**Hand-over after the customer visit: high-clearance tracked gantry chassis**

The customer builds crop-care modules and sells complete machines to growers. He needs a battery-powered, radio-controlled tracked gantry that straddles a crop row and carries his modules over it. An operator walks beside it. He will take 60 a year.

What he needs:

- **Crop tunnel:** at least 1.4 m wide and 1.4 m high, with no module fitted.
- **Module load:** 150 kg, hung over the row. His modules fasten with M8 screws.
- **Outside size:** at most 2.4 m long, 3.1 m wide and 2.2 m high, for his trailer and sheds.
- **Mass:** at most 850 kg without a module.
- **Ground:** mean pressure under 30 kPa when laden. It turns at row ends on soil and gravel.
- **Slopes:** drive straight up 20 degrees laden, and hold there with the power off.
- **Speed:** at least 1.7 km/h, but never above 2.5 km/h.
- **Supply:** 48 V, to suit his chargers. It must run for 2.2 hours with the drives drawing 5,200 W together.
- **Battery exchange:** done in the yard from one side, with a pull under 250 N.
- **Stopping:** a stop button on the machine. Loss of radio or of power must also stop it and hold it.
- **Weather:** outdoors all season, in rain, mud and dust. The electrics must stay dry.
- **Upkeep:** growers change worn tracks themselves, with ordinary workshop tools.

The maker is a farm-machinery firm. It has machining, welding, sheet work, bar and tube work and painting in house. Foundries, forges, moulders, gear cutters, extruders, galvanisers and electronics assemblers are within reach.

## Design

**1. Loads that a field puts on it**

The parts come to about 786 kg, and with the leads I allow 800 kg for the machine. With 150 kg of module that is 950 kg, or 9.32 kN.

- Climbing 20 degrees takes 9.32 × sin 20° = 3.19 kN, plus about 0.93 kN of rolling drag. At a sprocket pitch radius of 137.5 mm that is 283 N m a side.
- A laden track that slides sideways at a friction of 0.75 feels 4.66 × 0.75 = 3.5 kN.
- On a bump, one side may stand on its sprocket or idler alone: 4.66 kN.

**2. A box on four legs, one track under each pair**

Two track units carry narrow decks. Four legs join these to one overhead box, 1,300 × 2,000 × 375 mm. The tunnel is 1,610 mm wide between the decks and 1,584 mm high under the module nuts.

One leg a side would leave the tunnel's sides more open, but the side load rules it out. The leg tube is 41.3 × 60.3 × 4 mm, with a section modulus of about 11,300 mm³. One leg would see 3,500 × 1,585 / 11,300 = 491 MPa at the box; two see 245 MPa each. S355 bears that, evenly shared. A 2.5 mm wall would see about 359 MPa, past yield. The lower and upper end rails are S355 too, with a 3 mm wall, because they carry on the legs' bending.

Braces stiffen each leg's foot three ways. There is no suspension. That keeps the frame simple, but on uneven ground the load shifts between the tracks' ends. A track sliding on its idler alone would put 3,500 × 1,459 / 1,259 = 4,060 N on the nearer leg: 569 MPa, past yield. The legs need a stronger tube before release. The end rails must be checked for the same load, and the welds for fatigue from turning.

**3. Track width from ground pressure**

The bottom wheels span 1,050 mm. A 180 mm track gives 9,320 / (2 × 0.18 × 1.05) = 24.7 kPa. A 130 mm track would give 34 kPa and fail.

The track has 58 links of 72 mm. Six pairs of 140 mm wheels a side run outside its guide teeth, and one pair carries the top run. Each wheel has two sealed 6204 bearings behind a lip seal and a screwed cap.

**4. Motors that stand beside the decks**

Each side has a 2.2 kW, 14 N m brushless motor upright on a 30:1 worm gearbox. It gives 14 × 30 × 0.78 = 328 N m, against the 283 needed. A 20:1 ratio at the same efficiency would give 218 and fail. At 1,500 rpm the machine would do 2.6 km/h, so the controllers stop at 1,125 rpm: 1.94 km/h.

A motor in line with the sprocket would avoid the worm's losses. With about 180 mm of reducer and 300 mm of motor outside the bearing, though, the machine would be about 3.1 m wide and leave no slack. Upright, the motor's cowl clears the deck by 22 mm and the width is about 2,745 mm. The motor flanges still stand 235 mm outside the decks, where they can catch on posts, so they need guards, which aren't drawn yet.

A turn on the 20 degree slope, with the whole 1.66 m of track on the ground, adds about 0.75 × 8,760 × 1.66 / (4 × 1.94) = 1,410 N to one side's pull. That side then needs (2,060 + 1,410) × 0.1375 = 477 N m. The drive peaks at 490, but the gearbox is rated at 410. Its maker must confirm that peak before release, or the controllers' limit must drop and rule such turns out. On level ground the same sum gives (466 + 1,495) × 0.1375 = 270 N m, within the 328.

The worm doesn't lock by itself, so each motor has a spring-applied 8 N m brake. Holding on 20 degrees takes 3,190 × 0.1375 / (2 × 30) = 7.3 N m each, without counting friction.

**5. Sprocket and shaft**

Peak track pull is 490 / 0.1375 = 3.6 kN. With about 3 kN of pretension and the 4.66 kN bump, the sprocket feels 8.1 kN.

It overhangs a flanged bearing by 67 mm, and the gearbox's nearer bearing is 170 mm further out. The flanged bearing therefore takes 8.1 × 237 / 170 = 11 kN. Bending in the 40 mm shaft is 8,100 × 67 / 6,283 = 86 MPa, which is modest for 42CrMo4.

The toothed ring is a separate piece of 450 HB wear steel, screwed to a ductile iron hub, so only the ring is replaced, though the track and the shaft must come out first. Shims under the gearbox feet keep the foot bolts from bending the shaft.

**6. Idler and track tension**

In reverse at peak torque the idler takes 2 × 3.6 kN plus pretension, about 10 kN. It runs on two 6205 bearings in a fork whose square stem slides in the track beam, on grease, with 1.1 mm of play.

An M20 screw pushes the fork. It draws back 52 mm for fitting a track and has about 50 mm to go forward as the track stretches. At full reach a bump bends the stem to 4,660 × 250 / 8,200 = 142 MPa, within S235. Sliding sideways there adds 3,500 × 250 / 8,200 = 107 MPa, which makes 249, past the 235 of S235, so the stem must become S355.

**7. A joint that lets an endless track come off**

The cross members pass through the track's loop, and the deck posts rise outside it. Welded together, they would trap the track. So 16 posts stand on the cross members, each held by two fish plates and three M10 bolts. For a new track, that side's plates come off and its deck is jacked up 100 mm. The track frame must be lifted too, to free the track's lower run. Stands must carry both before anyone reaches under them; where they fit, clear of the track's way out, has to be worked out. The model has no places for them yet, so the growers' track change is missed until this is settled, and it must be settled before the machine's release. Sleeves welded through the tubes keep the bolts from crushing them.

**8. The box: module, battery and rain**

Fourteen M8 rivet nuts under the floor frame take modules. The centre rail gets about 1.41 kN from module and battery at three places, which bends it with 447 N m: 447,000 / 4,550 = 98 MPa.

The 111 kg battery slides out by the right door on plastic skids: 111 × 9.81 × 0.2 = 218 N. With two 25 W brakes and 50 W for the electronics, 2.2 hours take 5,300 × 2.2 = 11,660 Wh. At 240 Ah the battery would store 48 × 240 = 11,520 Wh and fall short, so it has 280 Ah and stores 13,440 Wh.

Its runners are 1.66 m above the ground, so the exchange needs a lift table. If the table rolled away, the battery could fall on someone. Two hooks of 8 mm plate therefore come with each machine, to be fixed on the table's top with countersunk screws. They drop behind the door's lower stop, between the runners, and the battery passes 11 mm above them. Only raising the table frees them. The model doesn't show these hooks. The table must be hooked on before the battery's bolts come out, and stay hooked until the battery is either bolted in or strapped down on the table.

With the disconnect plug behind the left door, someone would also have to go round to that side. It therefore stands behind the right door, about 0.4 m in, on a plate welded beside the battery's way out. The fuses are next to it, and their leads run low along the floor to the switchgear. The battery's poles face the same door, close to its bolts and handles, and stay live with the plug out. Insulating boots, which the model doesn't show, must cover them so that a spanner can't short them.

Even with the centre of mass at the box's underside, a 20 degree slope would shift it 0.58 m. The sprocket and idler axes are about 0.83 m from the middle.

Doors and end panels close on foam strips, with folded stiffeners behind them. The floor drains at its corners.

**9. Electrics and stopping**

Switchgear stands on an aluminium plate behind the left door, and the disconnect plug and the fuses on a steel one behind the right door. One stop channel drops the main contactor, the other the controllers' key inputs. Each passes through the stop button and a receiver relay that opens when the radio is lost. The brakes then close.

Each motor's three phase leads, Hall cable and brake cable run in one conduit down a rear leg and brace, with a loop at the motor.

**Making 60 a year**

- Frames: sawn tube and cut plate, MIG welded, then painted. Threads and bearing seats are masked.
- Wheels, idlers and hubs: sand-cast ductile iron, then turned. Wheels and idlers have 2 degrees of draft. 1,680 wheels a year justify a pattern.
- Axles, shafts, caps and collars: turned bar.
- Sprocket rings: plasma cut, then milled.
- Doors and stiffeners: laser cut and folded.
- Bought: tracks, motors, gearboxes, bearings, battery, controllers, switchgear, locks and hinges.

**Assembly and service**

1. Weld the track frames. Weld the gantry, with the track frames as the jig for its posts.
2. Fit wheels, then the idler in its fork.
3. Fit the bearing unit, the shaft with its sprocket from the inner side, then gearbox, shims and motor.
4. Lever the track on from the inner side, with the idler drawn back.
5. Lower the gantry, bolt the fish plates and tension the tracks.
6. Slide in the battery. Fit locks, electrics, conduits and panels.
7. Test direction, brakes, stop button and radio loss.

**Check against the brief**

| Target | Verdict |
|---|---|
| Tunnel 1.4 × 1.4 m | Met: 1.61 × 1.58 m |
| 2.4 × 3.1 × 2.2 m | Met: about 2.09 × 2.75 × 1.96 m, conduits included |
| 850 kg | Not shown yet: estimated at 800 kg, 6 % under, without the stronger legs, guards and rain hoods still to come; to be weighed before release |
| 150 kg module, M8 | Not met until the legs are strengthened; the centre rail bears it, at 98 of S235's 235 MPa with the module spread over the six nuts of the floor grid |
| 30 kPa | Met: 24.7 kPa |
| Turns at row ends | Torque met on level ground: 270 of 328 N m; on uneven ground the legs must be strengthened first |
| Climb and hold 20 degrees | Met by calculation: 283 of 328 N m, brakes 7.3 of 8 N m; turning there waits for the gearbox maker's answer |
| 1.7 to 2.5 km/h | Met: 1.94 km/h |
| 48 V, 2.2 h at 5,200 W | Met by calculation for a new battery: nominal capacity gives 13,440 / 5,300 = 2.54 h with the brakes and the electronics. With over 13 % lost to age or cold it falls short, so its maker must state the usable capacity. Whether the customer's chargers suit LiFePO4 has to be asked |
| Battery exchange from one side | Access met: the battery, its bolts and its plug are all reached by the right door; needs a lift table, with the hooks and pole boots still to be drawn |
| Battery pull under 250 N | To be measured: 218 N at a friction of 0.2; it would reach 250 N at 0.23 |
| Stop button, loss of radio or power | Provided; to be tested |
| Dry electrics | To be tested in rain; the motor cowls' grilles face up over the brakes and need rain hoods, which the model lacks |
| Track change by the grower | Missed: it needs a jack, stands and levers, and safe places for the stands have to be worked out; then to be tested |

design.py (build123d, millimetres) builds the pieces and their assembly, and ends with product, the parts list, where each made piece names the folder of its shop programs. Its other words: bodies: what moves as one, the first standing still; joins: how the copies of a body hold; joints: a tree, each at 0 in the pose drawn; stops: copies that meet at the end of a range; couples: gears, screws, belts and cables; followers: pushed along until they touch; rolls: how it runs on the floor; cables: drawn only; order: each copy with the way it comes from, and how far; show: about six seconds of the product at work; along: threaded on before the wire is fixed; carries: the load of its use; yearly: how many are made in a year; spec: the ratings, loads, sizes and flows of such a product; drives: what moves each axis; tools: tool points with their payload; tolerances: datums, sizes and fits that matter, by piece. Part 1 of 4:

FILE: design.py
"""High-clearance tracked gantry chassis: two track units, four braced legs and an overhead battery box."""
import math

from build123d import *

# x runs to the rear (the motor end), z up; the left side is -y. u is measured outward from a track's centre plane.

# Stock
INCH = 25.4
TUBE_W, TUBE_H, TUBE_R = 1.625 * INCH, 2.375 * INCH, 4  # legs, braces, decks, posts and cross members
TUBE_WALL = 2.5
LEG_WALL, LEG_R, END_RAIL_WALL = 4, 5, 3  # in S355; they bear 245 MPa when a laden track slides sideways
RAIL_H, RAIL_WALL = 1.875 * INCH, 2  # box rails, TUBE_W wide
BEAM, BEAM_WALL, BEAM_R = 2.375 * INCH, 4.2, 7
STEM, STEM_WALL, STEM_R = 2 * INCH, 3, 5  # the fork's stem, which slides in the beam with 1.1 of play
PANEL_T, SKIN_T, PLATE_T, HEAVY_T, BRIDGE_T, CHEEK_T = 1.52, 3.04, 4.76, 9.53, 12.7, 15.88
CLEAR = {4: 4.5, 5: 5.5, 8: 9, 10: 11, 12: 13.5, 20: 22}  # clearance holes
PITCHES = {3: 0.5, 4: 0.7, 5: 0.8, 6: 1, 8: 1.25, 10: 1.5, 12: 1.75, 14: 2, 16: 2, 20: 2.5}

# Main sizes
HEIGHT, BOX_L, BOX_W, BOX_Z = 1960, 1300, 2000, 1585
DECK_L, DECK_W, DECK_Z = 2000, 330, 435
GAUGE = BOX_W - TUBE_H
SIDES = ENDS = (-1, 1)

TRACK_W, TRACK_PITCH, LINKS, TEETH = 180, 72, 58, 12
CARCASS_T, LUG_H, GUIDE_H, GUIDE_U = 16, 14, 26, 24
TRACK_T = CARCASS_T + LUG_H
TRACK_HOLE = (46, 26)
PITCH_R = TEETH * TRACK_PITCH / (2 * math.pi)
WHEELBASE = (LINKS - TEETH) * TRACK_PITCH / 2
IDLER_D = 260
AXIS_Z = IDLER_D / 2 + TRACK_T
SPROCKET_X = 826
IDLER_X = SPROCKET_X - WHEELBASE

# Support wheels
WHEEL_D, WHEEL_RIM_D, WHEEL_HUB_D, WHEEL_L, WHEEL_U = 140, 127, 64, 51, 37  # the rims hold the track's guides within 2.4, less than the sprocket's play
SPOKES, SPOKE_W, SPOKE_SUNK, SPOKE_R, DRAFT = 3, 8, 3, 3, 2
WHEEL_X0, WHEEL_STEP, WHEEL_COUNT, TOP_WHEEL_X = -520, 210, 6, 10
WHEEL_Z = TRACK_T + WHEEL_D / 2
TOP_WHEEL_Z = 2 * AXIS_Z - WHEEL_Z
AXLES = [(WHEEL_X0 + k * WHEEL_STEP, WHEEL_Z) for k in range(WHEEL_COUNT)] + [(TOP_WHEEL_X, TOP_WHEEL_Z)]
B6204, B6205, B6206, B6010 = (20, 47, 14), (25, 52, 15), (30, 62, 16), (50, 80, 16)  # bore, outside, width
B30206, B32008 = (30, 62, 17), (40, 68, 19)  # the worm's taper roller bearings
WHEEL_SEAL, IDLER_SEAL = (28, 40, 7), (32, 52, 7)  # DIN 3760 lip seals, with their lips toward the mud
SEAL_LEAD = 1.2  # lead-in for a lip seal, half as deep as it is long
LIP_D, LIP_T = WHEEL_SEAL[1], 9  # seat for the seal, and shoulder for the outer rings
SEAT_PRESS, SEAT_SLIP = 0.02, 0.01  # the turning ring is tight, the standing ring slides on
CAP_THREAD, CAP_PITCH, CAP_RELIEF, RELIEF_W = 50, 1.5, 50.6, 3.15
CAP_D, CAP_FLANGE, CAP_AF, CAP_H, CAP_NECK = 56, 3, 36, 15, 47.6
CAP_SPIGOT = WHEEL_L - LIP_T - 2 * B6204[2] - 0.2
CAP_RECESS, CAP_BORE, CAP_FLOOR = 42, 30, 12  # room for the axle's washer and nut
AXLE_D, AXLE_STEP_D, AXLE_STEP_U, AXLE_SHOULDER_D = 1.25 * INCH, WHEEL_SEAL[0], 35, 25.6
SEAT_U = WHEEL_U + LIP_T
AXLE_WASHER_U = SEAT_U + 2 * B6204[2]
AXLE_WASHER = (17, 30, 3)  # ISO 7089; spreads the nut's clamp over the inner ring's face
AXLE_THREAD, AXLE_SEAT_END, AXLE_END_U = 16, AXLE_WASHER_U - 2, 99

# Track frame
BEAM_Z = WHEEL_Z + AXLE_D / 2 + BEAM / 2
BEAM_TOP = BEAM_Z + BEAM / 2
BEAM_X0, BEAM_X1, BEAM_MITRE = -630, 657, 20
CROSS_X0, CROSS_STEP = -605, 410
CROSS_X = [CROSS_X0 + k * CROSS_STEP for k in range(4)]
CROSS_Z, CROSS_TOP = BEAM_TOP + TUBE_H / 2, BEAM_TOP + TUBE_H
CROSS_U = DECK_W / 2 - SKIN_T
POST_U = (DECK_W - TUBE_H) / 2
DECK_FRAME_Z = DECK_Z - SKIN_T - TUBE_H / 2
POST_L = DECK_FRAME_Z - TUBE_H / 2 - CROSS_TOP
FISH_W, FISH_L, FISH_STEP = 55, 170, 65
FISH_SLOT = (17, 12)  # the posts' bolts float in these by the scatter of the weldments
FISH_Z = [CROSS_Z + k * FISH_STEP for k in range(3)]
SLEEVE_D, SLEEVE_WALL, SLEEVE_L, SLEEVE_HOLE = 0.875 * INCH, 5.5, TUBE_W, 22.5  # welded in and dressed flush, so that the bolts can't crush the tubes
GUSSET_L, GUSSET_H = 125, 55
BRACKET_U = 350
BRACKET_REAR = CROSS_X[3] + TUBE_W / 2
WING_L, WING_U0, WING_U1 = 175, 15, 345
STUB_L = TOP_WHEEL_Z - AXLE_D / 2 - BEAM_TOP

# Idler and tensioner
IDLER_T, IDLER_HUB_D, IDLER_HUB_L, IDLER_SEAT_U = 20, 80, 82, 17
CLIP_GROOVE_D, CLIP_GROOVE_W, CLIP_T = 55, 2.15, 2  # DIN 472 for a 52 bore
CLIP_U = IDLER_SEAT_U - CLIP_T - 0.1  # each bearing is pressed in from its own side, up to a circlip
FORK_GAP, FORK_L, FORK_H = 90, 148, 66
FORK_HOLE, IDLER_AXLE_SHORT, IDLER_WASHER = INCH, 1, (13, 37, 3)  # the axle lies in the arms; its bolts clamp them on collars, inner rings and spacer
IDLER_AXLE_L = FORK_GAP + 2 * HEAVY_T - IDLER_AXLE_SHORT
COLLAR_D, COLLAR_BORE, COLLAR_L, SPACER_L = IDLER_SEAL[0], 25.1, FORK_GAP / 2 - IDLER_SEAT_U - B6205[2], 2 * IDLER_SEAT_U
END_TAP, END_MOUTH, END_TAP_DEPTH, END_DRILL_DEPTH = 12, 12.6, 28, 36  # tapped shaft ends
BRIDGE_X = IDLER_X + FORK_L
BRIDGE_Z0, BRIDGE_Z1 = 112, 228
STEM_L = 260
NIPPLE_X, NIPPLE_Y, NIPPLE_THREAD, NIPPLE_DEEP, NIPPLE_PROUD = -505, -15, 6, 5.5, 1.5  # greases the stem's way in the beam; its taper thread stands proud
TENSION_L, TAKE_UP = 200, 5
SLACKEN = BEAM_X0 - BRIDGE_X
THRUST_W, THRUST_H = 60, 58
WELD_NUT_H, WELD_NUT_AF, LOCK_NUT_H = 16, 30, 18

# Sprocket and drive shaft
RING_T, RING_BORE, TOOTH_TIP_R, TOOTH_BASE, TOOTH_TOP, TOOTH_R, ROOT_R = 0.75 * INCH, 110, 148, 32, 16, 6, 9
RING_PCD, RING_BOLTS = 155, 8
HUB_FLANGE_D, HUB_FLANGE_T, HUB_D, HUB_U0, HUB_U1, HUB_SPIGOT_L = 190, 12, 75, -62, 25, 10
SHAFT_D, SHAFT_SEAT_D, SHAFT_PLAY, SHAFT_SHORT = 35, 40, 0.04, 0.5
HUB_PRESS, HUB_CHAMFER, SHAFT_COLLAR_D, SHAFT_COLLAR_L, SHAFT_FILLET = 0.03, 2, 48, 14, 1.6  # the hub is pressed on, against a collar
KEY_W, KEY_H, KEY_SUNK, KEY_RISE = 10, 8, 5, 3.3  # DIN 6885 on a 35 shaft
HUB_KEY_L, GEAR_KEY_L = 80, 110
WASHER_D = 58
CHEEK_U = BEAM / 2 + CHEEK_T
CHEEK_H, CHEEK_HOLE = 140, 60

# Worm gearbox size 90, to the sizes of the NMRV 090, and its bracket
GEAR_U, GEAR_L, CENTRES, RATIO = 275, 140, 90, 30
GEAR_FOOT, GEAR_BACK, GEAR_H, GEAR_W = 103, 135, 206, 130
FOOT_HOLES, FOOT_LUG_T = (100, 140), 12
GEAR_FLANGE_Z, GEAR_FLANGE_T = 120, 12
SHIM_W, SHIM_L, SHIM_T = 30, 190, PANEL_T
FOOT_X = SPROCKET_X - GEAR_FOOT
FOOT_PLATE_X = FOOT_X - SHIM_T - HEAVY_T
FOOT_PLATE_W, FOOT_PLATE_H, FOOT_GUSSET_U = 150, 210, 68
SHAFT_U0, SHAFT_U1 = HUB_U0 + SHAFT_SHORT, GEAR_U + GEAR_L / 2 - SHAFT_SHORT
HUB_KEY_U = (HUB_U0 + HUB_U1) / 2

# Motor, with an IEC 100 B5 flange
FLANGE_D, FLANGE_PCD, FLANGE_SPIGOT, FLANGE_T, MOTOR_SHAFT_D, MOTOR_SHAFT_L = 250, 215, 180, 12, 28, 60
MOTOR_X, MOTOR_Z = SPROCKET_X + CENTRES, AXIS_Z + GEAR_FLANGE_Z
SHELL_R, FIN_R, FIN_Z0, SHELL_H, COWL_R, MOTOR_H = 70, 84, 36, 208, 88, 300
STATOR_R, GAP_R, STACK_Z0, STACK_L = 62, 40, 65, 110
TERMINAL_X, TERMINAL_W, TERMINAL_Z, TERMINAL_H = 116, 90, 163, 76
GLAND_X, GLAND_L = 100, 25
COWL_SCREW_Z, COWL_SCREW_TURN = 222, -66
BRAKE_D, BRAKE_L, BRAKE_PCD, BRAKE_BORE, BRAKE_HUB, BRAKE_DISC, BRAKE_FACE = 103, 43, 90, 19, (30, 20), (79, 7), 1.5  # size 08, 8 N m, under the cowl
BRAKE_WAY, MOTOR_WAY = (78, 14), (18, TERMINAL_Z + 24)  # ways for the leads out of the terminal box, in x, y and in y, z
FAN_Z, FAN_H, FAN_R = 273, 20, 62

# Gantry
LEG_X = (BOX_L - TUBE_W) / 2
LEG_TOP, LEG_HOLES, LEG_HOLE_D = 1685, (890, 980, 1165), 12
DRAIN_H, DRAIN_D = 9, 6  # at each leg's foot, for the rain that the cross holes let in
LONG_LEAN, LONG_REACH, SIDE_LEAN, SIDE_REACH = 45, 348, 20, 125
FRAME_TOP = HEIGHT - PANEL_T
TOP_RAIL_L = 750
RAIL_Z, FLOOR_Z = BOX_Z + RAIL_H / 2, BOX_Z + RAIL_H
INSIDE_X, INSIDE_Y = BOX_L / 2 - TUBE_W, BOX_W / 2 - TUBE_H
GRID_STEP, RAIL_HOLE_STEP = 485, 272
RAIL_HOLES = [(k - 1.5) * RAIL_HOLE_STEP for k in range(4)]
MOUNT_X, MOUNT_THREAD, MOUNT_HOLE, MOUNT_L = 315, 8, 11, 13  # rivet nuts for the work modules, in the side rails' holes and in the grid
FLOOR_INSET = 24
END_TOP = FRAME_TOP - RAIL_H
PANEL_GAP = 2.5
END_H = END_TOP - FLOOR_Z
PANEL_SCREW_EDGE, PANEL_SCREW_STEP, PANEL_SCREW_Z = 18, 475, (1700, 1883)
PANEL_NUT_AF, PANEL_NUT_H, PANEL_NUT_PILOT, PANEL_NUT_HOLE = 9, 3.3, 0.7, 7  # DIN 929 M5; its height sets the squeeze of the panel's seal
BONDED_SEAL = (5.7, 10, 1)  # bore, outside, thickness; shuts a panel screw's hole
PANEL_SEAL_W, PANEL_SEAL_T, PANEL_SEAL_INSET = INCH / 4, 3 * INCH / 16, 1  # squeezed by 31 %
STRIP_H, STRIP_T, SIDE_STOP_W = INCH, 3, 62  # panel stops
PANEL_STOP_L, PANEL_STOP_DEEP = 2 * (INSIDE_Y - SIDE_STOP_W), PANEL_T + PANEL_NUT_H
NOTCH_W, NOTCH_H = 40, 40
STOP_AT, SOCKET_AT, KEY_AT, ANTENNA_AT = (-646, 1774), (-580, 1762), (-502, 1774), (300, 1780)
SWITCH_HOLE, SOCKET_HOLE, ANTENNA_HOLE = 22.3, 20.3, 6.5

DOOR_GAP, DOOR_DEPTH, DOOR_BEND_R, DOOR_RELIEF = 3.5, 15, 1.5, 5
OPENING_L, OPENING_H = 2 * INSIDE_X, FRAME_TOP - TUBE_W - FLOOR_Z
DOOR_L, DOOR_H, DOOR_Z = OPENING_L - 2 * DOOR_GAP, OPENING_H - 2 * DOOR_GAP, FLOOR_Z + OPENING_H / 2
HINGE_L, HINGE_W, HINGE_T, KNUCKLE, HINGE_PIN, HINGE_STEP = 72, 60, 2, 9, 5, 535
HINGE_Z = FLOOR_Z + DOOR_GAP / 2
DOOR_SWING = 189
LOCK_Z, LOCK_W, LOCK_L, LOCK_T, LOCK_PIVOT, LOCK_BARREL = 1830, 30, 128, 6, 38, -40
LOCK_CUT, LOCK_SCREWS, LOCK_GROOVE = (22, 96), 113, 1.6
ANGLE_W, ANGLE_H, ANGLE_T = 0.875 * INCH, 0.5 * INCH, 3  # door stops
SEAL_W, SEAL_T, SEAL_INSET, SEAL_SQUEEZE = 12, 8, 10.5, 2.6
DOOR_STOP_L, SIDE_DOOR_STOP_L = OPENING_L - 2 * ANGLE_W, OPENING_H - 2 * ANGLE_W  # at the inside of their mitres
CAM_DEEP = PANEL_T + SEAL_T - SEAL_SQUEEZE + ANGLE_H
CAM_R, CAM_W, CAM_T, CAM_SQUARE, CAM_SPREAD, CAM_RAMP, SPINDLE_SHOULDER = 38, 26, PLATE_T, 8, 20, 9, 16
CAM_WASHER = (5.3, 15, 1)  # ISO 7093; covers the cam's square hole under the screw's head
CAM_CREASE = math.degrees(math.asin(SPINDLE_SHOULDER / 2 / CAM_R))  # the ramp ends on a line from the cam's tip past the spindle's shoulder
STIFFENER_DEEP, STIFFENER_FLANGE = 35, 20  # keep doors and end panels flat on their seals
DOOR_STIFFENER_L, DOOR_STIFFENER_Z, DOOR_STIFFENER_NOTCH = 1140, 1845, (26, 16)
PANEL_STIFFENER_L, PANEL_STIFFENER_EDGE = 1700, 30

# Battery and electrics
BAY_Z, TRAY_Z = FLOOR_Z + PANEL_T, FLOOR_Z + END_H / 2
RUNNER_W, RUNNER_H, RUNNER_X, RUNNER_Y0, RUNNER_Y1 = 1.5 * INCH, 0.875 * INCH, 245, -690, 975  # they reach the right door, and lie 1.5 above its stop
RUNNER_L, RUNNER_TOP = RUNNER_Y1 - RUNNER_Y0, BAY_Z + RUNNER_H
KEEPER_W, KEEPER_H = 0.875 * INCH, 1.75 * INCH
KEEPER_X = RUNNER_X + RUNNER_W / 2 + ANGLE_T
BEARER_W, BEARER_T, BEARER_L, BEARER_HOLES = 1.5 * INCH, 0.5 * INCH, 230, 150
BEARER_X, BEARER_Z = KEEPER_X + BEARER_W / 2, [TRAY_Z + e * BEARER_HOLES / 2 for e in ENDS]
BATTERY_L, BATTERY_W, BATTERY_H, BATTERY_POLES, SKID_W, SKID_H = 480, 800, 200, 90, 34, 18
TRAY_L, TRAY_W, TRAY_T = 1020, 220, 6.35  # it stands upright behind the left door
BATTERY_EAR_Y = BATTERY_W / 2 - TRAY_T
EAR_T = 4
UNITS = {  # where each unit stands on its plate, and its screws
    "Motor controller": ([(165, -40), (402, -40)], [(x, y) for x in (-90, 90) for y in (-50, 50)]),
    "Contactor": ([(-120, -60)], [(0, -36), (0, 36)]),
    "Fuse holder": ([(180, 0)], [(0, -50), (0, 50)]),
    "Negative busbar": ([(-330, 40)], [(0, -55), (0, 55)]),
    "Converter": ([(-170, 70)], [(-35, 0), (35, 0)]),
    "Receiver": ([(-10, -52)], [(0, -48), (0, 48)]),
    "Battery socket": ([(96, 0)], [(0, -50), (0, 50)]),
    "Panel socket": ([(420, 70)], [(-52, 0), (52, 0)]),
}
PLUG_UNITS = ("Fuse holder", "Battery socket")  # these stand on the plug plate behind the right door, the others on the electrics plate
PLUG_PLATE_L, PLUG_PLATE_TOP, PLUG_TONGUE_L, PLUG_TONGUE_H = 206, 66, 46, 40  # the battery's ear passes over the tongue
PLUGS = {"Battery": (-20, (28, 60), 30, 36), "Panel": (22, (24, 54), 24, 22)}  # place in its socket, nose, the socket's height and its own
BOARD_AT, BOARD_L, BOARD_W, BOARD_T, BOARD_HOLE, BOARD_EDGE = (-10, 58), 100, 70, 1.6, 3.2, 5
BOARD_HOLES = [(x * (BOARD_L / 2 - BOARD_EDGE), y * (BOARD_W / 2 - BOARD_EDGE)) for x in ENDS for y in SIDES]
BOARD_PLUGS = {"J1": (-28, 27), "J2": (-28, -27), "J3": (28, 27), "J4": (0, -27), "J5": (28, -27)}
CONDUIT_D, CONDUIT_ROOT, CONDUIT_BORE, CONDUIT_PITCH, CONDUIT_BEND = 22, 19.4, 18, 10, 32
CONDUIT_EXIT = (BOX_W / 2 - 83, 1655)
LUMP_Z, LUMP_L, LUMP_D = {-1: 985, 1: 750}, 90, 32  # each conduit swells over a joint in its leads
CONDUIT_BOW = 10  # the left one stands off the leg there
GROMMET_HOLE, GROMMET_BORE, GROMMET_D, GROMMET_BARB = 30, 19, 35, 32.4
TIE_W, TIE_T = 7.6, 1.6
LEG_TIES = {-1: (1485, 1197), 1: (1393, 1131, 835)}  # heights
BRACE_TIES = {-1: (50, 320), 1: (410,)}  # down the brace from its top

TRANSMITTER_AT, TRANSMITTER = (782, -888), (165, 160, 62)

# Flanged bearing unit UCF208
FLANGE_BEARING_UNIT_A = 130  # side of the flange
FLANGE_BEARING_UNIT_W = 100  # hub diameter at the flange
FLANGE_BEARING_UNIT_E = 102  # bolt spacing
FLANGE_BEARING_UNIT_HOLE = 16  # bolt hole
FLANGE_BEARING_UNIT_G = 16  # flange thickness
FLANGE_BEARING_UNIT_HUB = 36  # height of the housing
FLANGE_BEARING_UNIT_I = 21  # height of the bearing's middle
FLANGE_BEARING_UNIT_BORE = 40  # shaft diameter
FLANGE_BEARING_UNIT_SEAT = 80  # ball seat of the insert
FLANGE_BEARING_UNIT_B = 49.2  # inner ring's length
FLANGE_BEARING_UNIT_SHORT = 19  # inner ring from the middle to its short end
FLANGE_BEARING_UNIT_BO = 21  # insert's outer ring width
FLANGE_BEARING_UNIT_RIM = 51.8  # inner ring's outside
FLANGE_BEARING_UNIT_GRUB = 8  # two grub screws, 120 degrees apart
FLANGE_BEARING_UNIT_KEY = 4  # hexagon key for them
FLANGE_BEARING_UNIT_END = 8  # grub screws from the long end

# Emergency stop button
EMERGENCY_STOP_D = 22  # threaded body in the hole
EMERGENCY_STOP_COLLAR = 29.5  # collar diameter
EMERGENCY_STOP_COLLAR_H = 11  # collar height
EMERGENCY_STOP_HEAD = 40  # mushroom head diameter
EMERGENCY_STOP_HEAD_H = 19  # head height
EMERGENCY_STOP_RISE = 39  # head's top above the panel, without a key
EMERGENCY_STOP_TRAVEL = 5  # travel to the latch
EMERGENCY_STOP_KEY_D = 0  # lock barrel in the head, 0 for twist release
EMERGENCY_STOP_PANEL = 2  # panel thickness that it is drawn for
EMERGENCY_STOP_MAX_PANEL = 5  # thickest panel
EMERGENCY_STOP_NUT = 29  # fixing ring diameter
EMERGENCY_STOP_NUT_H = 6  # fixing ring height
EMERGENCY_STOP_DEEP = 47  # depth behind the panel's front, without solder tabs
EMERGENCY_STOP_BLOCK_W = 10  # width of one contact block
EMERGENCY_STOP_BLOCK_L = 38  # length of the contact blocks
EMERGENCY_STOP_BLOCKS = 2  # contact blocks side by side
EMERGENCY_STOP_SCREW = 5.5  # head of a terminal screw, turned from behind (0: solder tabs)
EMERGENCY_STOP_TERM_W = 0  # solder tab's width (0: screw terminals)
EMERGENCY_STOP_TERM_T = 0  # solder tab's thickness
EMERGENCY_STOP_TERM_L = 0  # solder tab's length

# Key switch
KEY_SELECTOR_SWITCH_BEZEL = 30  # bezel diameter
KEY_SELECTOR_SWITCH_RIM = 9  # bezel height above the panel
KEY_SELECTOR_SWITCH_FACE = 19  # diameter of the turning part in the bezel
KEY_SELECTOR_SWITCH_TALL = 42  # highest point above the panel
KEY_SELECTOR_SWITCH_DRAWN = 45
KEY_SELECTOR_SWITCH_PANEL = 2  # panel thickness that the nut is drawn for
KEY_SELECTOR_SWITCH_BLOCKS = 1  # contact blocks, side by side
KEY_SELECTOR_SWITCH_DEPTH = 45  # depth behind the panel's front, without wires

# Standoffs under the control board
HEXAGON_STANDOFF_MALE_M = 3  # both threads, major diameter
HEXAGON_STANDOFF_MALE_PITCH = 0.5  # thread pitch
HEXAGON_STANDOFF_MALE_L = 10  # length of the hexagon, the height that it gives
HEXAGON_STANDOFF_MALE_STUD = 6  # stud length
HEXAGON_STANDOFF_MALE_AF = 5.5  # width across flats
HEXAGON_STANDOFF_MALE_DEPTH = 6  # female thread depth

X, Y, Z = Vector(1, 0, 0), Vector(0, 1, 0), Vector(0, 0, 1)
UP, DOWN = (Align.CENTER, Align.CENTER, Align.MIN), (Align.CENTER, Align.CENTER, Align.MAX)
ALONG_Y = (90, 0, 0)


def sin(degrees):
    return math.sin(math.radians(degrees))


def cos(degrees):
    return math.cos(math.radians(degrees))


def tan(degrees):
    return math.tan(math.radians(degrees))


def circle_of(d, count, first=0):
    return [(d / 2 * cos(first + k * 360 / count), d / 2 * sin(first + k * 360 / count)) for k in range(count)]


def turned(*profile):
    """A solid of revolution about z, from (diameter, z) corners."""
    with BuildPart() as body:
        with BuildSketch(Plane.XZ):
            Polygon(*[(d / 2, z) for d, z in profile], align=None)
        revolve(axis=Axis.Z)
    return body.part


# ---------------------------------------------------------------- sawn tubes

FRAME_TUBE = (TUBE_W, TUBE_H, TUBE_WALL, TUBE_R)
LEG_TUBE = (TUBE_W, TUBE_H, LEG_WALL, LEG_R)
RAIL_TUBE = (TUBE_W, RAIL_H, RAIL_WALL, TUBE_R)


def brace_length(depth, lean, reach):
    return reach / sin(lean) - depth / 2 * (tan(lean) + 1 / tan(lean))


def bolt_holes(*spots):
    return [(z, SLEEVE_HOLE, "through x") for z in spots]


CROSS_BOLTS = bolt_holes(CROSS_U - POST_U, CROSS_U + POST_U)
# Section (along x, along y, wall, corner), length on the centre line, mitres at start and end, holes (place, diameter, way)
TUBES = {
    "Track beam": ((BEAM, BEAM, BEAM_WALL, BEAM_R), BEAM_X1 - BEAM_X0, (0, BEAM_MITRE), []),
    "Front cross member": (FRAME_TUBE, 2 * CROSS_U, (0, 0), CROSS_BOLTS + [(CROSS_U, CLEAR[20], "through x")]),
    "Cross member": (FRAME_TUBE, 2 * CROSS_U, (0, 0), CROSS_BOLTS),
    "Rear cross member": (FRAME_TUBE, CROSS_U + BRACKET_U, (0, 0), CROSS_BOLTS),
    "Bracket tube": (FRAME_TUBE, BRACKET_U - BEAM / 2, (0, 0), []),
    "Top axle stub": (FRAME_TUBE, STUB_L, (0, 0), []),
    "Fork stem": ((STEM, STEM, STEM_WALL, STEM_R), STEM_L, (0, 0), []),
    "Deck post": (FRAME_TUBE, POST_L, (0, 0), bolt_holes(*[z - CROSS_TOP for z in FISH_Z[1:]])),
    "Deck rail": (FRAME_TUBE, DECK_L - TUBE_W, (-45, 45), []),
    "Deck end": (FRAME_TUBE, DECK_W - TUBE_W, (-45, 45), []),
    "Deck cross tube": (FRAME_TUBE, DECK_W - 2 * TUBE_W, (0, 0), []),
    "Leg": (LEG_TUBE, LEG_TOP - DECK_Z, (0, 0), [(DRAIN_H, DRAIN_D, "underside"), *[(z - DECK_Z, LEG_HOLE_D, "through y") for z in LEG_HOLES]]),
    "Long brace": (FRAME_TUBE, brace_length(TUBE_W, LONG_LEAN, LONG_REACH), (-LONG_LEAN, 90 - LONG_LEAN), []),
    "Side brace": ((TUBE_H, TUBE_W, TUBE_WALL, TUBE_R), brace_length(TUBE_H, SIDE_LEAN, SIDE_REACH), (-SIDE_LEAN, 90 - SIDE_LEAN), []),
    "Corner post": (LEG_TUBE, FRAME_TOP - TUBE_W / 2 - LEG_TOP, (0, 45), []),
    "Corner rail": (FRAME_TUBE, LEG_X - TOP_RAIL_L / 2, (0, 45), []),
    "Top rail": (FRAME_TUBE, TOP_RAIL_L, (0, 0), []),
    "Long rail": (RAIL_TUBE, 2 * INSIDE_X, (0, 0), [(INSIDE_X + x, MOUNT_HOLE, "underside") for x in RAIL_HOLES]),
    "End rail": ((TUBE_W, RAIL_H, END_RAIL_WALL, LEG_R), 2 * INSIDE_Y, (0, 0), []),
    "Centre rail": (RAIL_TUBE, BOX_W - 2 * TUBE_W, (0, 0), []),
    "Grid rail": (RAIL_TUBE, INSIDE_X - TUBE_W / 2, (0, 0), [(MOUNT_X - TUBE_W / 2, MOUNT_HOLE, "underside")]),
    "Runner": ((RUNNER_W, RUNNER_H, RAIL_WALL, TUBE_R), RUNNER_L, (0, 0), []),
}


def sawn_tube(name):
    (w, h, wall, corner), length, (start, end), holes = TUBES[name]
    spare = 2 * w
    with BuildPart() as tube:
        with BuildSketch(Plane.XY.offset(-spare)):
            RectangleRounded(w, h, corner)
            RectangleRounded(w - 2 * wall, h - 2 * wall, corner - wall, mode=Mode.SUBTRACT)
        extrude(amount=length + 2 * spare)
        split(bisect_by=Plane((0, 0, 0), z_dir=(-sin(start), 0, cos(start))), keep=Keep.TOP)
        split(bisect_by=Plane((0, 0, length), z_dir=(-sin(end), 0, cos(end))), keep=Keep.BOTTOM)
        for z, d, way in holes:
            with Locations((0, 0, z)):
                Cylinder(d / 2, spare, rotation=(0, 90, 0) if way == "through x" else ALONG_Y, align=UP if way == "underside" else Align.CENTER, mode=Mode.SUBTRACT)
    return tube.part


NIPPLE_HOLE = (BEAM / 2, -NIPPLE_Y, NIPPLE_X - BEAM_X0)


def make_track_beam():
    with BuildPart() as beam:
        add(sawn_tube("Track beam"))
        with Locations(Plane(NIPPLE_HOLE, z_dir=X)):
            Hole(NIPPLE_THREAD / 2, 2 * BEAM_WALL)
    return beam.part


def make_front_cross_member():
    return sawn_tube("Front cross member")


def make_cross_member():
    return sawn_tube("Cross member")


def make_rear_cross_member():
    return sawn_tube("Rear cross member")


def make_bracket_tube():
    return sawn_tube("Bracket tube")


def make_top_axle_stub():
    return sawn_tube("Top axle stub")


def make_fork_stem():
    return sawn_tube("Fork stem")


def make_deck_post():
    return sawn_tube("Deck post")


def make_deck_rail():
    return sawn_tube("Deck rail")


def make_deck_end():
    return sawn_tube("Deck end")


def make_deck_cross_tube():
    return sawn_tube("Deck cross tube")


def make_leg():
    return sawn_tube("Leg")


def make_long_brace():
    return sawn_tube("Long brace")


def make_side_brace():
    return sawn_tube("Side brace")


def make_corner_post():
    return sawn_tube("Corner post")


def make_corner_rail():
    return sawn_tube("Corner rail")


def make_top_rail():
    return sawn_tube("Top rail")


def make_long_rail():
    return sawn_tube("Long rail")


def make_end_rail():
    return sawn_tube("End rail")


def make_centre_rail():
    return sawn_tube("Centre rail")


def make_grid_rail():
    return sawn_tube("Grid rail")


def make_runner():
    return sawn_tube("Runner")


def make_keeper():
    """Stands beside a runner and reaches over the battery's skid, so that the battery neither strays nor tips as it is drawn out"""
    with BuildPart() as angle:
        with BuildSketch(Plane.YZ):
            Rectangle(KEEPER_W, ANGLE_T, align=Align.MIN)
            Rectangle(ANGLE_T, KEEPER_H, align=Align.MIN)
        extrude(amount=RUNNER_L / 2, both=True)
    return angle.part


BEARER_TAPS = [(0, z - BAY_Z) for z in BEARER_Z]


def make_bearer():
    """Upright flat bar, tapped M8 for the battery's ear or the electrics plate; its bolts face a door"""
    with BuildPart() as bar:
        Box(BEARER_W, BEARER_L, BEARER_T, align=(Align.CENTER, Align.MIN, Align.MAX))
        with Locations(*BEARER_TAPS):
            Hole(8 / 2)
    return bar.part


def make_spacer_sleeve():
    with BuildPart() as sleeve:
        with BuildSketch():
            Circle(SLEEVE_D / 2)
            Circle(SLEEVE_D / 2 - SLEEVE_WALL, mode=Mode.SUBTRACT)
        extrude(amount=SLEEVE_L / 2, both=True)
    return sleeve.part


def stop_angle(length):
    """The long leg is welded to the frame; the short one stands inside the door's flanges and presses its seal"""
    with BuildPart() as angle:
        with BuildSketch(Plane.YZ):
            Rectangle(ANGLE_W, ANGLE_T, align=Align.MIN)
            Rectangle(ANGLE_T, ANGLE_H, align=Align.MIN)
        extrude(amount=length / 2 + ANGLE_W + 1, both=True)
        for e in ENDS:
            split(bisect_by=Plane((e * length / 2, 0, 0), z_dir=(e, -1, 0)), keep=Keep.BOTTOM)
    return angle.part


def make_door_stop():
    return stop_angle(DOOR_STOP_L)


def make_side_door_stop():
    return stop_angle(SIDE_DOOR_STOP_L)


PANEL_STOP_HOLES = [(k * PANEL_SCREW_STEP, PANEL_SCREW_EDGE - STRIP_H / 2) for k in (-1, 0, 1)]


def make_panel_stop():
    """Backs an end panel's seal at the top or bottom, and carries three weld nuts"""
    with BuildPart() as strip:
        Box(PANEL_STOP_L, STRIP_H, STRIP_T, align=UP)
        with Locations(*PANEL_STOP_HOLES):
            Hole(PANEL_NUT_HOLE / 2)
    return strip.part


# ---------------------------------------------------------------- plates and sheets, lying on z = 0

def make_tube_cap():
    with BuildPart() as cap:
        with BuildSketch():
            RectangleRounded(TUBE_W, TUBE_H, TUBE_R)
        extrude(amount=SKIN_T)
    return cap.part


def make_frame_gusset():
    """Under a cross member; the corner is clipped to clear the weld."""
    with BuildPart() as gusset:
        with BuildSketch():
            Polygon((0, -8), (0, -GUSSET_H), (8, -GUSSET_H), (GUSSET_L, -8), (GUSSET_L, 0), (8, 0), align=None)
        extrude(amount=HEAVY_T)
    return gusset.part


def make_fish_plate():
    with BuildPart() as plate:
        with BuildSketch():
            RectangleRounded(FISH_W, FISH_L, 6)
            with Locations((0, -FISH_STEP)):
                Circle(CLEAR[10] / 2, mode=Mode.SUBTRACT)
            with Locations((0, 0), (0, FISH_STEP)):
                SlotOverall(*FISH_SLOT, mode=Mode.SUBTRACT)
        extrude(amount=PLATE_T)
    return plate.part


def make_bracket_wing():
    """Level gusset from the beam to the gearbox bracket."""
    with BuildPart() as wing:
        with BuildSketch():
            Polygon((0, 0), (WING_L, 0), (WING_L, 15), (8, WING_U1 - WING_U0), (0, WING_U1 - WING_U0), align=None)
        extrude(amount=PLATE_T)
    return wing.part


def make_foot_gusset():
    reach = FOOT_PLATE_X - BRACKET_REAR
    with BuildPart() as gusset:
        with BuildSketch():
            Polygon((0, BEAM_TOP - TUBE_H - AXIS_Z + 5), (reach, 15 - FOOT_PLATE_H / 2), (reach, FOOT_PLATE_H / 2 - 20), (0, CROSS_TOP - AXIS_Z - 5), align=None)
        extrude(amount=PLATE_T)
    return gusset.part


def make_foot_plate():
    """Takes the feet of the size-90 gearbox, 140 x 100; the holes and the shims let it line up with the shaft."""
    with BuildPart() as plate:
        with BuildSketch():
            RectangleRounded(FOOT_PLATE_W, FOOT_PLATE_H, 5)
            with GridLocations(*FOOT_HOLES, 2, 2):
                Circle(14.5 / 2, mode=Mode.SUBTRACT)
        extrude(amount=HEAVY_T)
    return plate.part


def make_bearing_cheek():
    """Takes the UCF208 flanged unit beside the sprocket"""
    root = BRACKET_REAR - SPROCKET_X
    with BuildPart() as cheek:
        with BuildSketch() as flat:
            Polygon((root, BEAM_TOP - TUBE_H - AXIS_Z), (-CHEEK_H / 2, -CHEEK_H / 2), (CHEEK_H / 2, -CHEEK_H / 2), (CHEEK_H / 2, CHEEK_H / 2), (root, CHEEK_H / 2), align=None)
            fillet(flat.vertices().group_by(Axis.X)[-1], 20)
            Circle(CHEEK_HOLE / 2, mode=Mode.SUBTRACT)
        extrude(amount=CHEEK_T)
        with GridLocations(FLANGE_BEARING_UNIT_E, FLANGE_BEARING_UNIT_E, 2, 2):
            Hole(14 / 2)
    return cheek.part


def make_fork_arm():
    with BuildPart() as arm:
        with BuildSketch():
            Circle(FORK_H / 2)
            Rectangle(FORK_L, FORK_H, align=(Align.MIN, Align.CENTER))
            Circle(FORK_HOLE / 2, mode=Mode.SUBTRACT)
        extrude(amount=HEAVY_T)
    return arm.part


def make_fork_bridge():
    """Joins arms and stem; the tension screw bears on its upper lug."""
    shoulder, top = AXIS_Z + FORK_H / 2 - BRIDGE_Z0, BRIDGE_Z1 - BRIDGE_Z0
    with BuildPart() as bridge:
        with BuildSketch():
            Polygon((-FORK_GAP / 2, 0), (FORK_GAP / 2, 0), (FORK_GAP / 2, shoulder), (20, top), (-20, top), (-FORK_GAP / 2, shoulder), align=None)
        extrude(amount=BRIDGE_T)
    return bridge.part


def make_thrust_plate():
    """Stands on the beam behind the front cross member, and takes the tension screw's thrust: 10 kN in reverse at peak torque."""
    with BuildPart() as plate:
        with BuildSketch() as flat:
            with Locations((0, THRUST_H / 2 - TUBE_H / 2)):
                Rectangle(THRUST_W, THRUST_H)
            fillet(flat.vertices().group_by(Axis.Y)[-1], 6)
        extrude(amount=CHEEK_T)
        Hole(CLEAR[20] / 2)
    return plate.part


def make_foot_shim():
    """With the gearbox hanging free on its shaft, each foot rail gets the thickness (0.3 to 3) that fills its gap, so that the bolts don't bend the shaft"""
    with BuildPart() as shim:
        with BuildSketch():
            RectangleRounded(SHIM_W, SHIM_L, 2)
            with Locations((SHIM_W / 2, 0)):
                with GridLocations(1, FOOT_HOLES[1], 1, 2):
                    SlotCenterToCenter(SHIM_W, CLEAR[12], mode=Mode.SUBTRACT)
        extrude(amount=SHIM_T)
    return shim.part


def make_end_washer():
    with BuildPart() as washer:
        with BuildSketch():
            Circle(WASHER_D / 2)
            Circle(CLEAR[12] / 2, mode=Mode.SUBTRACT)
        extrude(amount=HEAVY_T)
    return washer.part


def make_deck_skin():
    with BuildPart() as skin:
        with BuildSketch():
            RectangleRounded(DECK_L - 2, DECK_W - 2, 3)
        extrude(amount=SKIN_T)
    return skin.part


def make_floor_sheet():
    """Half of the floor, notched for two legs; the gaps at the notches drain and vent the box."""
    half, wide = BOX_L / 2 - FLOOR_INSET, BOX_W / 2 - FLOOR_INSET
    with BuildPart() as floor:
        with BuildSketch():
            Rectangle(2 * half, wide, align=(Align.CENTER, Align.MIN))
            with Locations((-half, wide), (half, wide)):
                Rectangle(2 * (half - INSIDE_X + 4), 2 * (wide - INSIDE_Y + 4), mode=Mode.SUBTRACT)
        extrude(amount=PANEL_T)
    return floor.part


def make_roof_sheet():
    """Half of the roof: the whole is wider than a sheet"""
    with BuildPart() as roof:
        with BuildSketch():
            Rectangle(BOX_L - 2, BOX_W / 2 - 1, align=(Align.CENTER, Align.MIN))
        extrude(amount=PANEL_T)
    return roof.part


def make_front_side_stop():
    """Backs the front panel's seal beside a leg, and carries two weld nuts"""
    with BuildPart() as stop:
        with BuildSketch():
            Rectangle(SIDE_STOP_W, END_H, align=Align.MIN)
            with Locations(*[(PANEL_SCREW_EDGE, z - FLOOR_Z) for z in PANEL_SCREW_Z]):
                Circle(PANEL_NUT_HOLE / 2, mode=Mode.SUBTRACT)
        extrude(amount=SKIN_T / 2, both=True)
    return stop.part


def make_rear_side_stop():
    """Like the front one, with a hole for a conduit's grommet"""
    with BuildPart() as stop:
        add(make_front_side_stop())
        with Locations((INSIDE_Y - CONDUIT_EXIT[0], CONDUIT_EXIT[1] - FLOOR_Z)):
            Hole(GROMMET_HOLE / 2)
    return stop.part


# Panel screws, in y and z: bottom row, top row, left side, right side
PANEL_SCREWS = ([(y, z) for z in (FLOOR_Z + PANEL_SCREW_EDGE, END_TOP - PANEL_SCREW_EDGE) for y, _ in PANEL_STOP_HOLES]
                + [(s * (INSIDE_Y - PANEL_SCREW_EDGE), z) for s in SIDES for z in PANEL_SCREW_Z])


def end_panel_outline():
    """In y and the height above the floor grid."""
    with BuildSketch() as flat:
        with Locations((0, END_H / 2)):
            RectangleRounded(2 * (INSIDE_Y - PANEL_GAP), END_H - 2 * PANEL_GAP, 2)
        with Locations(*[(y, z - FLOOR_Z) for y, z in PANEL_SCREWS]):
            Circle(6.5 / 2, mode=Mode.SUBTRACT)
    return flat.sketch


def make_rear_panel():
    with BuildPart() as panel:
        with BuildSketch():
            add(end_panel_outline())
            with Locations(*[(s * (INSIDE_Y - PANEL_GAP), PANEL_GAP) for s in SIDES]):
                RectangleRounded(2 * NOTCH_W, 2 * NOTCH_H, 4, mode=Mode.SUBTRACT)  # the conduits leave here
            for (y, z), d in ((STOP_AT, SWITCH_HOLE), (KEY_AT, SWITCH_HOLE), (SOCKET_AT, SOCKET_HOLE)):  # IEC 60947-5-1 holes for the 22 mm switches
                with Locations((y, z - FLOOR_Z)):
                    Circle(d / 2, mode=Mode.SUBTRACT)
            with Locations((KEY_AT[0], KEY_AT[1] - FLOOR_Z)):
                Rectangle(3.2, 12.95, align=(Align.CENTER, Align.MIN), mode=Mode.SUBTRACT)
        extrude(amount=PANEL_T)
    return panel.part


def make_front_panel():
    """Like the rear panel, with a hole for the antenna"""
    with BuildPart() as panel:
        with BuildSketch():
            add(end_panel_outline())
            with Locations((-ANTENNA_AT[0], ANTENNA_AT[1] - FLOOR_Z)):
                Circle(ANTENNA_HOLE / 2, mode=Mode.SUBTRACT)
        extrude(amount=PANEL_T)
    return panel.part


def door_channel(span):
    """The section through two opposite flanges; the door's outer face lies on z = 0."""
    with BuildSketch() as section:
        Rectangle(span, DOOR_DEPTH, align=(Align.CENTER, Align.MIN))
        with Locations((0, PANEL_T)):
            Rectangle(span - 2 * PANEL_T, DOOR_DEPTH, align=(Align.CENTER, Align.MIN), mode=Mode.SUBTRACT)
        fillet(section.vertices().group_by(Axis.Y)[1], DOOR_BEND_R)
        fillet(section.vertices().group_by(Axis.Y)[0], DOOR_BEND_R + PANEL_T)
    return section.sketch


def make_door():
    with BuildPart() as door:
        with BuildSketch(Plane.YZ):
            add(door_channel(DOOR_H))
        extrude(amount=DOOR_L / 2 - DOOR_RELIEF, both=True)
        with BuildSketch(Plane.XZ):
            add(door_channel(DOOR_L))
        extrude(amount=DOOR_H / 2 - DOOR_RELIEF, both=True)
        with BuildSketch():
            with Locations((0, LOCK_Z - DOOR_Z)):
                RectangleRounded(*LOCK_CUT, 2)
                with GridLocations(1, LOCK_SCREWS, 1, 2):
                    Circle(CLEAR[4] / 2)
        extrude(amount=PANEL_T, mode=Mode.SUBTRACT)
    return door.part


def stiffener(length):
    """The web lies on z = 0, and is stitch welded to the sheet along y = 0."""
    deep, flange = STIFFENER_DEEP, STIFFENER_FLANGE
    with BuildPart() as angle:
        with BuildSketch(Plane.YZ) as section:
            Polygon((0, 0), (deep, 0), (deep, flange), (deep - PANEL_T, flange), (deep - PANEL_T, PANEL_T), (0, PANEL_T), align=None)
            fillet(section.vertices().group_by(Axis.Y)[1].sort_by(Axis.X)[-1], DOOR_BEND_R)
            fillet(section.vertices().group_by(Axis.Y)[0].sort_by(Axis.X)[-1], DOOR_BEND_R + PANEL_T)
        extrude(amount=length / 2, both=True)
    return angle.part


def make_panel_stiffener():
    return stiffener(PANEL_STIFFENER_L)


def make_door_stiffener():
    """Carries the lock's pull to the door's top corners; it is notched over the lock"""
    width, deep = DOOR_STIFFENER_NOTCH
    with BuildPart() as angle:
        add(stiffener(DOOR_STIFFENER_L))
        with BuildSketch():
            RectangleRounded(width, 2 * deep, 3)
        extrude(amount=PANEL_T, mode=Mode.SUBTRACT)
    return angle.part


def lock_cam_outline():
    lead = Vector(cos(CAM_SPREAD), -sin(CAM_SPREAD)) * CAM_W / 2
    with BuildSketch() as flat:
        Polygon((0, 0), lead, lead + Vector(sin(CAM_SPREAD), cos(CAM_SPREAD)) * 2 * CAM_R, (-CAM_W / 2, 2 * CAM_R), (-CAM_W / 2, 0), align=None)
        Circle(CAM_R, mode=Mode.INTERSECT)
        fillet(flat.vertices().filter_by(lambda v: v.Y > CAM_W / 2), 3)
        Circle(CAM_W / 2)
        Rectangle(CAM_SQUARE + 0.2, CAM_SQUARE + 0.2, mode=Mode.SUBTRACT)
    return flat.sketch


def make_lock_cam():
    """A sector whose ramp draws the door 3.3 onto its seal over 40 degrees of turn, and which then lies flat behind the stop"""
    with BuildPart() as cam:
        with BuildSketch():
            add(lock_cam_outline())
        extrude(amount=CAM_T)
        split(bisect_by=Plane((0, CAM_R, CAM_T), z_dir=Vector(cos(CAM_CREASE), sin(CAM_CREASE)) * sin(CAM_RAMP) + Z * cos(CAM_RAMP)), keep=Keep.BOTTOM)
    return cam.part


def unit_screws(names):
    return [(x + dx, y + dy) for name in names for x, y in UNITS[name][0] for dx, dy in UNITS[name][1]]


PLATE_UNITS = [name for name in UNITS if name not in PLUG_UNITS]
UNIT_SCREWS, PLUG_SCREWS = unit_screws(PLATE_UNITS), unit_screws(PLUG_UNITS)
BOARD_POSTS = [(BOARD_AT[0] + x, BOARD_AT[1] + y) for x, y in BOARD_HOLES]


def make_electrics_plate():
    """Carries the switchgear, and spreads the controllers' heat into the box"""
    with BuildPart() as plate:
        with BuildSketch():
            RectangleRounded(TRAY_L, TRAY_W, 8)
            with GridLocations(2 * BEARER_X, BEARER_HOLES, 2, 2):
                Circle(10 / 2, mode=Mode.SUBTRACT)
        extrude(amount=TRAY_T)
        with Locations(*UNIT_SCREWS):
            Hole(5 / 2)
        with Locations(*BOARD_POSTS):
            Hole(3 / 2)
    return plate.part


def make_plug_plate():
    """Stands over a grid rail, welded to the floor and by its tongue to a keeper; carries the disconnect plug's socket and the fuses"""
    low = BAY_Z - TRAY_Z
    with BuildPart() as plate:
        with BuildSketch():
            Polygon((0, low), (PLUG_PLATE_L, low), (PLUG_PLATE_L, PLUG_PLATE_TOP), (PLUG_TONGUE_L, PLUG_PLATE_TOP), (PLUG_TONGUE_L, low + PLUG_TONGUE_H), (0, low + PLUG_TONGUE_H), align=None)
        extrude(amount=TRAY_T)
        with Locations(*PLUG_SCREWS):
            Hole(5 / 2)
    return plate.part


def make_control_board():
    """Mixes the receiver's two channels for the controllers, and holds the contactor in while the radio is heard"""
    with BuildPart() as board:
        with BuildSketch():
            Rectangle(BOARD_L, BOARD_W)
            with Locations(*BOARD_HOLES):
                Circle(BOARD_HOLE / 2, mode=Mode.SUBTRACT)
        extrude(amount=BOARD_T)
    return board.part


# ---------------------------------------------------------------- turned and cast pieces, about z

# Half profiles as (diameter, z), from the free end inward
AXLE_SEAT_D = B6204[0] - SEAT_SLIP
AXLE_PROFILE = [(AXLE_THREAD - 3, AXLE_END_U), (AXLE_THREAD, AXLE_END_U - 1.5), (AXLE_THREAD, AXLE_SEAT_END), (AXLE_SEAT_D - 1.6, AXLE_SEAT_END), (AXLE_SEAT_D, AXLE_SEAT_END - 0.8), (AXLE_SEAT_D, SEAT_U),
                (AXLE_SHOULDER_D, SEAT_U), (AXLE_STEP_D, SEAT_U - 2 * SEAL_LEAD), (AXLE_STEP_D, AXLE_STEP_U), (AXLE_D, AXLE_STEP_U - 2)]
IDLER_SEAT_D = B6205[0] - SEAT_SLIP
IDLER_AXLE_PROFILE = [(IDLER_SEAT_D - 1.6, IDLER_AXLE_L / 2), (IDLER_SEAT_D, IDLER_AXLE_L / 2 - 0.8)]


def both_ends(half):
    return [(0, half[0][1]), *half, *[(d, -z) for d, z in reversed(half)], (0, -half[0][1])]


def tapped_end():
    """The room of an M12 hole that goes down from z = 0."""
    core = END_TAP - 1.8
    return turned((0, 0), (END_MOUTH, 0), (END_TAP, (END_TAP - END_MOUTH) / 2), (END_TAP, -END_TAP_DEPTH), (core, -END_TAP_DEPTH), (core, -END_DRILL_DEPTH), (0, -END_DRILL_DEPTH - core / 2 / tan(59)))


def make_wheel_axle():
    with BuildPart() as axle:
        add(turned(*both_ends(AXLE_PROFILE)))
    return axle.part


def make_idler_axle():
    with BuildPart() as axle:
        add(turned(*both_ends(IDLER_AXLE_PROFILE)))
        with Locations(Pos(0, 0, IDLER_AXLE_L / 2), Pos(0, 0, -IDLER_AXLE_L / 2) * Rot(180, 0, 0)):
            add(tapped_end(), mode=Mode.SUBTRACT)
    return axle.part


def sleeve_profile(length):
    return [(COLLAR_D - SEAL_LEAD, length), (COLLAR_D, length - SEAL_LEAD), (COLLAR_D, 0)]


def make_idler_collar():
    """Between an inner ring and a fork arm; the seal's lip runs on it"""
    return turned((COLLAR_BORE, 0), (COLLAR_BORE, COLLAR_L), *sleeve_profile(COLLAR_L))


def make_idler_spacer():
    """Between the inner rings"""
    return turned((COLLAR_BORE, 0), (COLLAR_BORE, SPACER_L), *sleeve_profile(SPACER_L))


WHEEL_PARTING = WHEEL_L / 2
WHEEL_SEAT_D = B6204[1] - SEAT_PRESS
WHEEL_RELIEF_Z = LIP_T + 2 * B6204[2] - 0.5


def wheel_casting(stock):
    """Rim, hub and spokes, drafted both ways from the parting, with stock on the tread and the end faces."""
    low, high = -stock, WHEEL_L + stock
    lean = lambda z: 2 * abs(z - WHEEL_PARTING) * tan(DRAFT)
    tread = [(WHEEL_D + 2 * stock + (lean(low) - lean(z) if stock else 0), z) for z in ((low, WHEEL_PARTING, high) if stock else (low, high))]
    with BuildPart() as wheel:
        add(turned(*tread, *[(WHEEL_RIM_D + lean(z), z) for z in (high, WHEEL_PARTING, low)]))
        add(turned((0, low), *[(WHEEL_HUB_D - lean(z), z) for z in (low, WHEEL_PARTING, high)], (0, high)))
        for k in range(SPOKES):
            with BuildSketch(Plane.YZ.rotated((0, 0, k * 360 / SPOKES))):
                edge = [(SPOKE_W - lean(z), z) for z in (SPOKE_SUNK, WHEEL_PARTING, WHEEL_L - SPOKE_SUNK)]
                Polygon(*[(w / 2, z) for w, z in edge], *[(-w / 2, z) for w, z in reversed(edge)], align=None)
            extrude(amount=(WHEEL_D + WHEEL_RIM_D) / 4)
        fillet(wheel.edges().filter_by(GeomType.PARABOLA), SPOKE_R)  # where the spokes meet hub and rim
    return wheel.part

def make_support_wheel():
    with BuildPart() as wheel:
        add(wheel_casting(0))
        chamfer([e for e in wheel.edges().filter_by(GeomType.CIRCLE) if abs(e.radius - WHEEL_D / 2) < 0.01], 1)
        add(turned((0, 0), (LIP_D + SEAL_LEAD, 0), (LIP_D, SEAL_LEAD), (LIP_D, LIP_T), (WHEEL_SEAT_D, LIP_T), (WHEEL_SEAT_D, WHEEL_RELIEF_Z - 0.6), (WHEEL_SEAT_D + 1.2, WHEEL_RELIEF_Z), (CAP_RELIEF, WHEEL_RELIEF_Z),
                   (CAP_RELIEF, WHEEL_RELIEF_Z + RELIEF_W), (CAP_THREAD, WHEEL_RELIEF_Z + RELIEF_W), (CAP_THREAD, WHEEL_L - 0.5), (CAP_THREAD + 1, WHEEL_L), (0, WHEEL_L)), mode=Mode.SUBTRACT)
    return wheel.part


def make_hub_cap():
    """Screws into the wheel on thread lock, shuts out mud and keeps the outer rings in."""
    with BuildPart() as cap:
        add(turned((0, -CAP_SPIGOT), (CAP_THREAD - 2.4, -CAP_SPIGOT), (CAP_THREAD, 1.2 - CAP_SPIGOT), (CAP_THREAD, -RELIEF_W), (CAP_NECK, -RELIEF_W), (CAP_NECK, 0), (CAP_D, 0), (CAP_D, CAP_FLANGE), (0, CAP_FLANGE)))
        with BuildSketch(Plane.XY.offset(CAP_FLANGE)):
            RegularPolygon(CAP_AF / 2, 6, major_radius=False)
        extrude(amount=CAP_H - CAP_FLANGE)
        add(turned((0, -CAP_SPIGOT), (CAP_RECESS, -CAP_SPIGOT), (CAP_RECESS, -RELIEF_W - 2), (CAP_BORE, -RELIEF_W - 2), (CAP_BORE, CAP_FLOOR), (0, CAP_FLOOR)), mode=Mode.SUBTRACT)
    return cap.part


IDLER_BORE = B6205[1] - SEAT_PRESS


def idler_casting(stock):
    half = IDLER_HUB_L / 2 + stock
    with BuildPart() as idler:
        with BuildSketch(Plane.XZ) as section:
            side = [(IDLER_HUB_D / 2 - (half - IDLER_T / 2) * tan(DRAFT), half), (IDLER_HUB_D / 2, IDLER_T / 2), (IDLER_D / 2 + stock, IDLER_T / 2)]
            Polygon((0, half), *side, *([(IDLER_D / 2 + stock + IDLER_T / 2 * tan(DRAFT), 0)] if stock else []), *[(r, -z) for r, z in reversed(side)], (0, -half), align=None)
            fillet(section.vertices().filter_by(lambda v: abs(v.X - IDLER_HUB_D / 2) < 0.01), 8)
        revolve(axis=Axis.Z)
    return idler.part


def make_idler():
    half = IDLER_HUB_L / 2
    with BuildPart() as idler:
        add(idler_casting(0))
        chamfer([e for e in idler.edges().filter_by(GeomType.CIRCLE) if abs(e.radius - IDLER_D / 2) < 0.01], 2)
        add(turned(*both_ends([(IDLER_BORE + SEAL_LEAD, half), (IDLER_BORE, half - SEAL_LEAD), (IDLER_BORE, CLIP_U + CLIP_GROOVE_W), (CLIP_GROOVE_D, CLIP_U + CLIP_GROOVE_W), (CLIP_GROOVE_D, CLIP_U), (IDLER_BORE, CLIP_U)])), mode=Mode.SUBTRACT)
    return idler.part


def sprocket_outline():
    """The roots carry the track's cores; the teeth enter the holes between them."""
    foot = math.sqrt((IDLER_D / 2) ** 2 - (TOOTH_BASE / 2) ** 2)
    with BuildSketch() as outline:
        Circle(IDLER_D / 2)
        with PolarLocations(0, TEETH):
            Polygon((foot, -TOOTH_BASE / 2), (TOOTH_TIP_R, -TOOTH_TOP / 2), (TOOTH_TIP_R, TOOTH_TOP / 2), (foot, TOOTH_BASE / 2), align=None)
        fillet(outline.vertices().filter_by(lambda v: math.hypot(v.X, v.Y) < IDLER_D / 2 + 1), ROOT_R)
        fillet(outline.vertices().filter_by(lambda v: math.hypot(v.X, v.Y) > TOOTH_TIP_R), TOOTH_R)
    return outline.sketch


def make_sprocket_ring():
    with BuildPart() as ring:
        with BuildSketch():
            add(sprocket_outline())
            Circle(RING_BORE / 2, mode=Mode.SUBTRACT)
        extrude(amount=RING_T / 2, both=True)
        with Locations(*circle_of(RING_PCD, RING_BOLTS)):
            Hole(10 / 2)
    return ring.part


HUB_SPIGOT_D = RING_BORE - 0.1
HUB_FACE = -RING_T / 2
HUB_BACK = HUB_FACE - HUB_FLANGE_T
HUB_INBOARD = [(HUB_D - 3, HUB_U0), (HUB_D, HUB_U0 + 1.5), (HUB_D, HUB_BACK - 3), (HUB_D + 6, HUB_BACK), (HUB_FLANGE_D - 2, HUB_BACK), (HUB_FLANGE_D, HUB_BACK + 1)]
HUB_OUTBOARD = [(HUB_D - 3, HUB_U1), (HUB_D, HUB_U1 - 1.5), (HUB_D, HUB_FACE + HUB_SPIGOT_L), (HUB_SPIGOT_D - 2, HUB_FACE + HUB_SPIGOT_L), (HUB_SPIGOT_D, HUB_FACE + HUB_SPIGOT_L - 1),
                (HUB_SPIGOT_D, HUB_FACE), (HUB_FLANGE_D - 2, HUB_FACE), (HUB_FLANGE_D, HUB_FACE - 1)]


def make_sprocket_hub():
    with BuildPart() as hub:
        add(turned(*HUB_INBOARD, *reversed(HUB_OUTBOARD), (SHAFT_D + 2 * HUB_CHAMFER, HUB_U1), (SHAFT_D, HUB_U1 - HUB_CHAMFER), (SHAFT_D, HUB_U0 + 1), (SHAFT_D + 2, HUB_U0)))
        with Locations(*circle_of(RING_PCD, RING_BOLTS)):
            Hole(CLEAR[10] / 2)
        with BuildSketch():
            Rectangle(SHAFT_D / 2 + KEY_RISE, KEY_W, align=(Align.MIN, Align.CENTER))
        extrude(amount=HUB_U1 - HUB_U0, both=True, mode=Mode.SUBTRACT)
    return hub.part


SHAFT_END_D, SHAFT_MID_D, SHAFT_SHOULDER = SHAFT_D - SHAFT_PLAY, SHAFT_SEAT_D - SEAT_SLIP, GEAR_U - GEAR_L / 2
SHAFT_HUB_D, COLLAR_BACK = SHAFT_D + HUB_PRESS, HUB_U1 + SHAFT_COLLAR_L
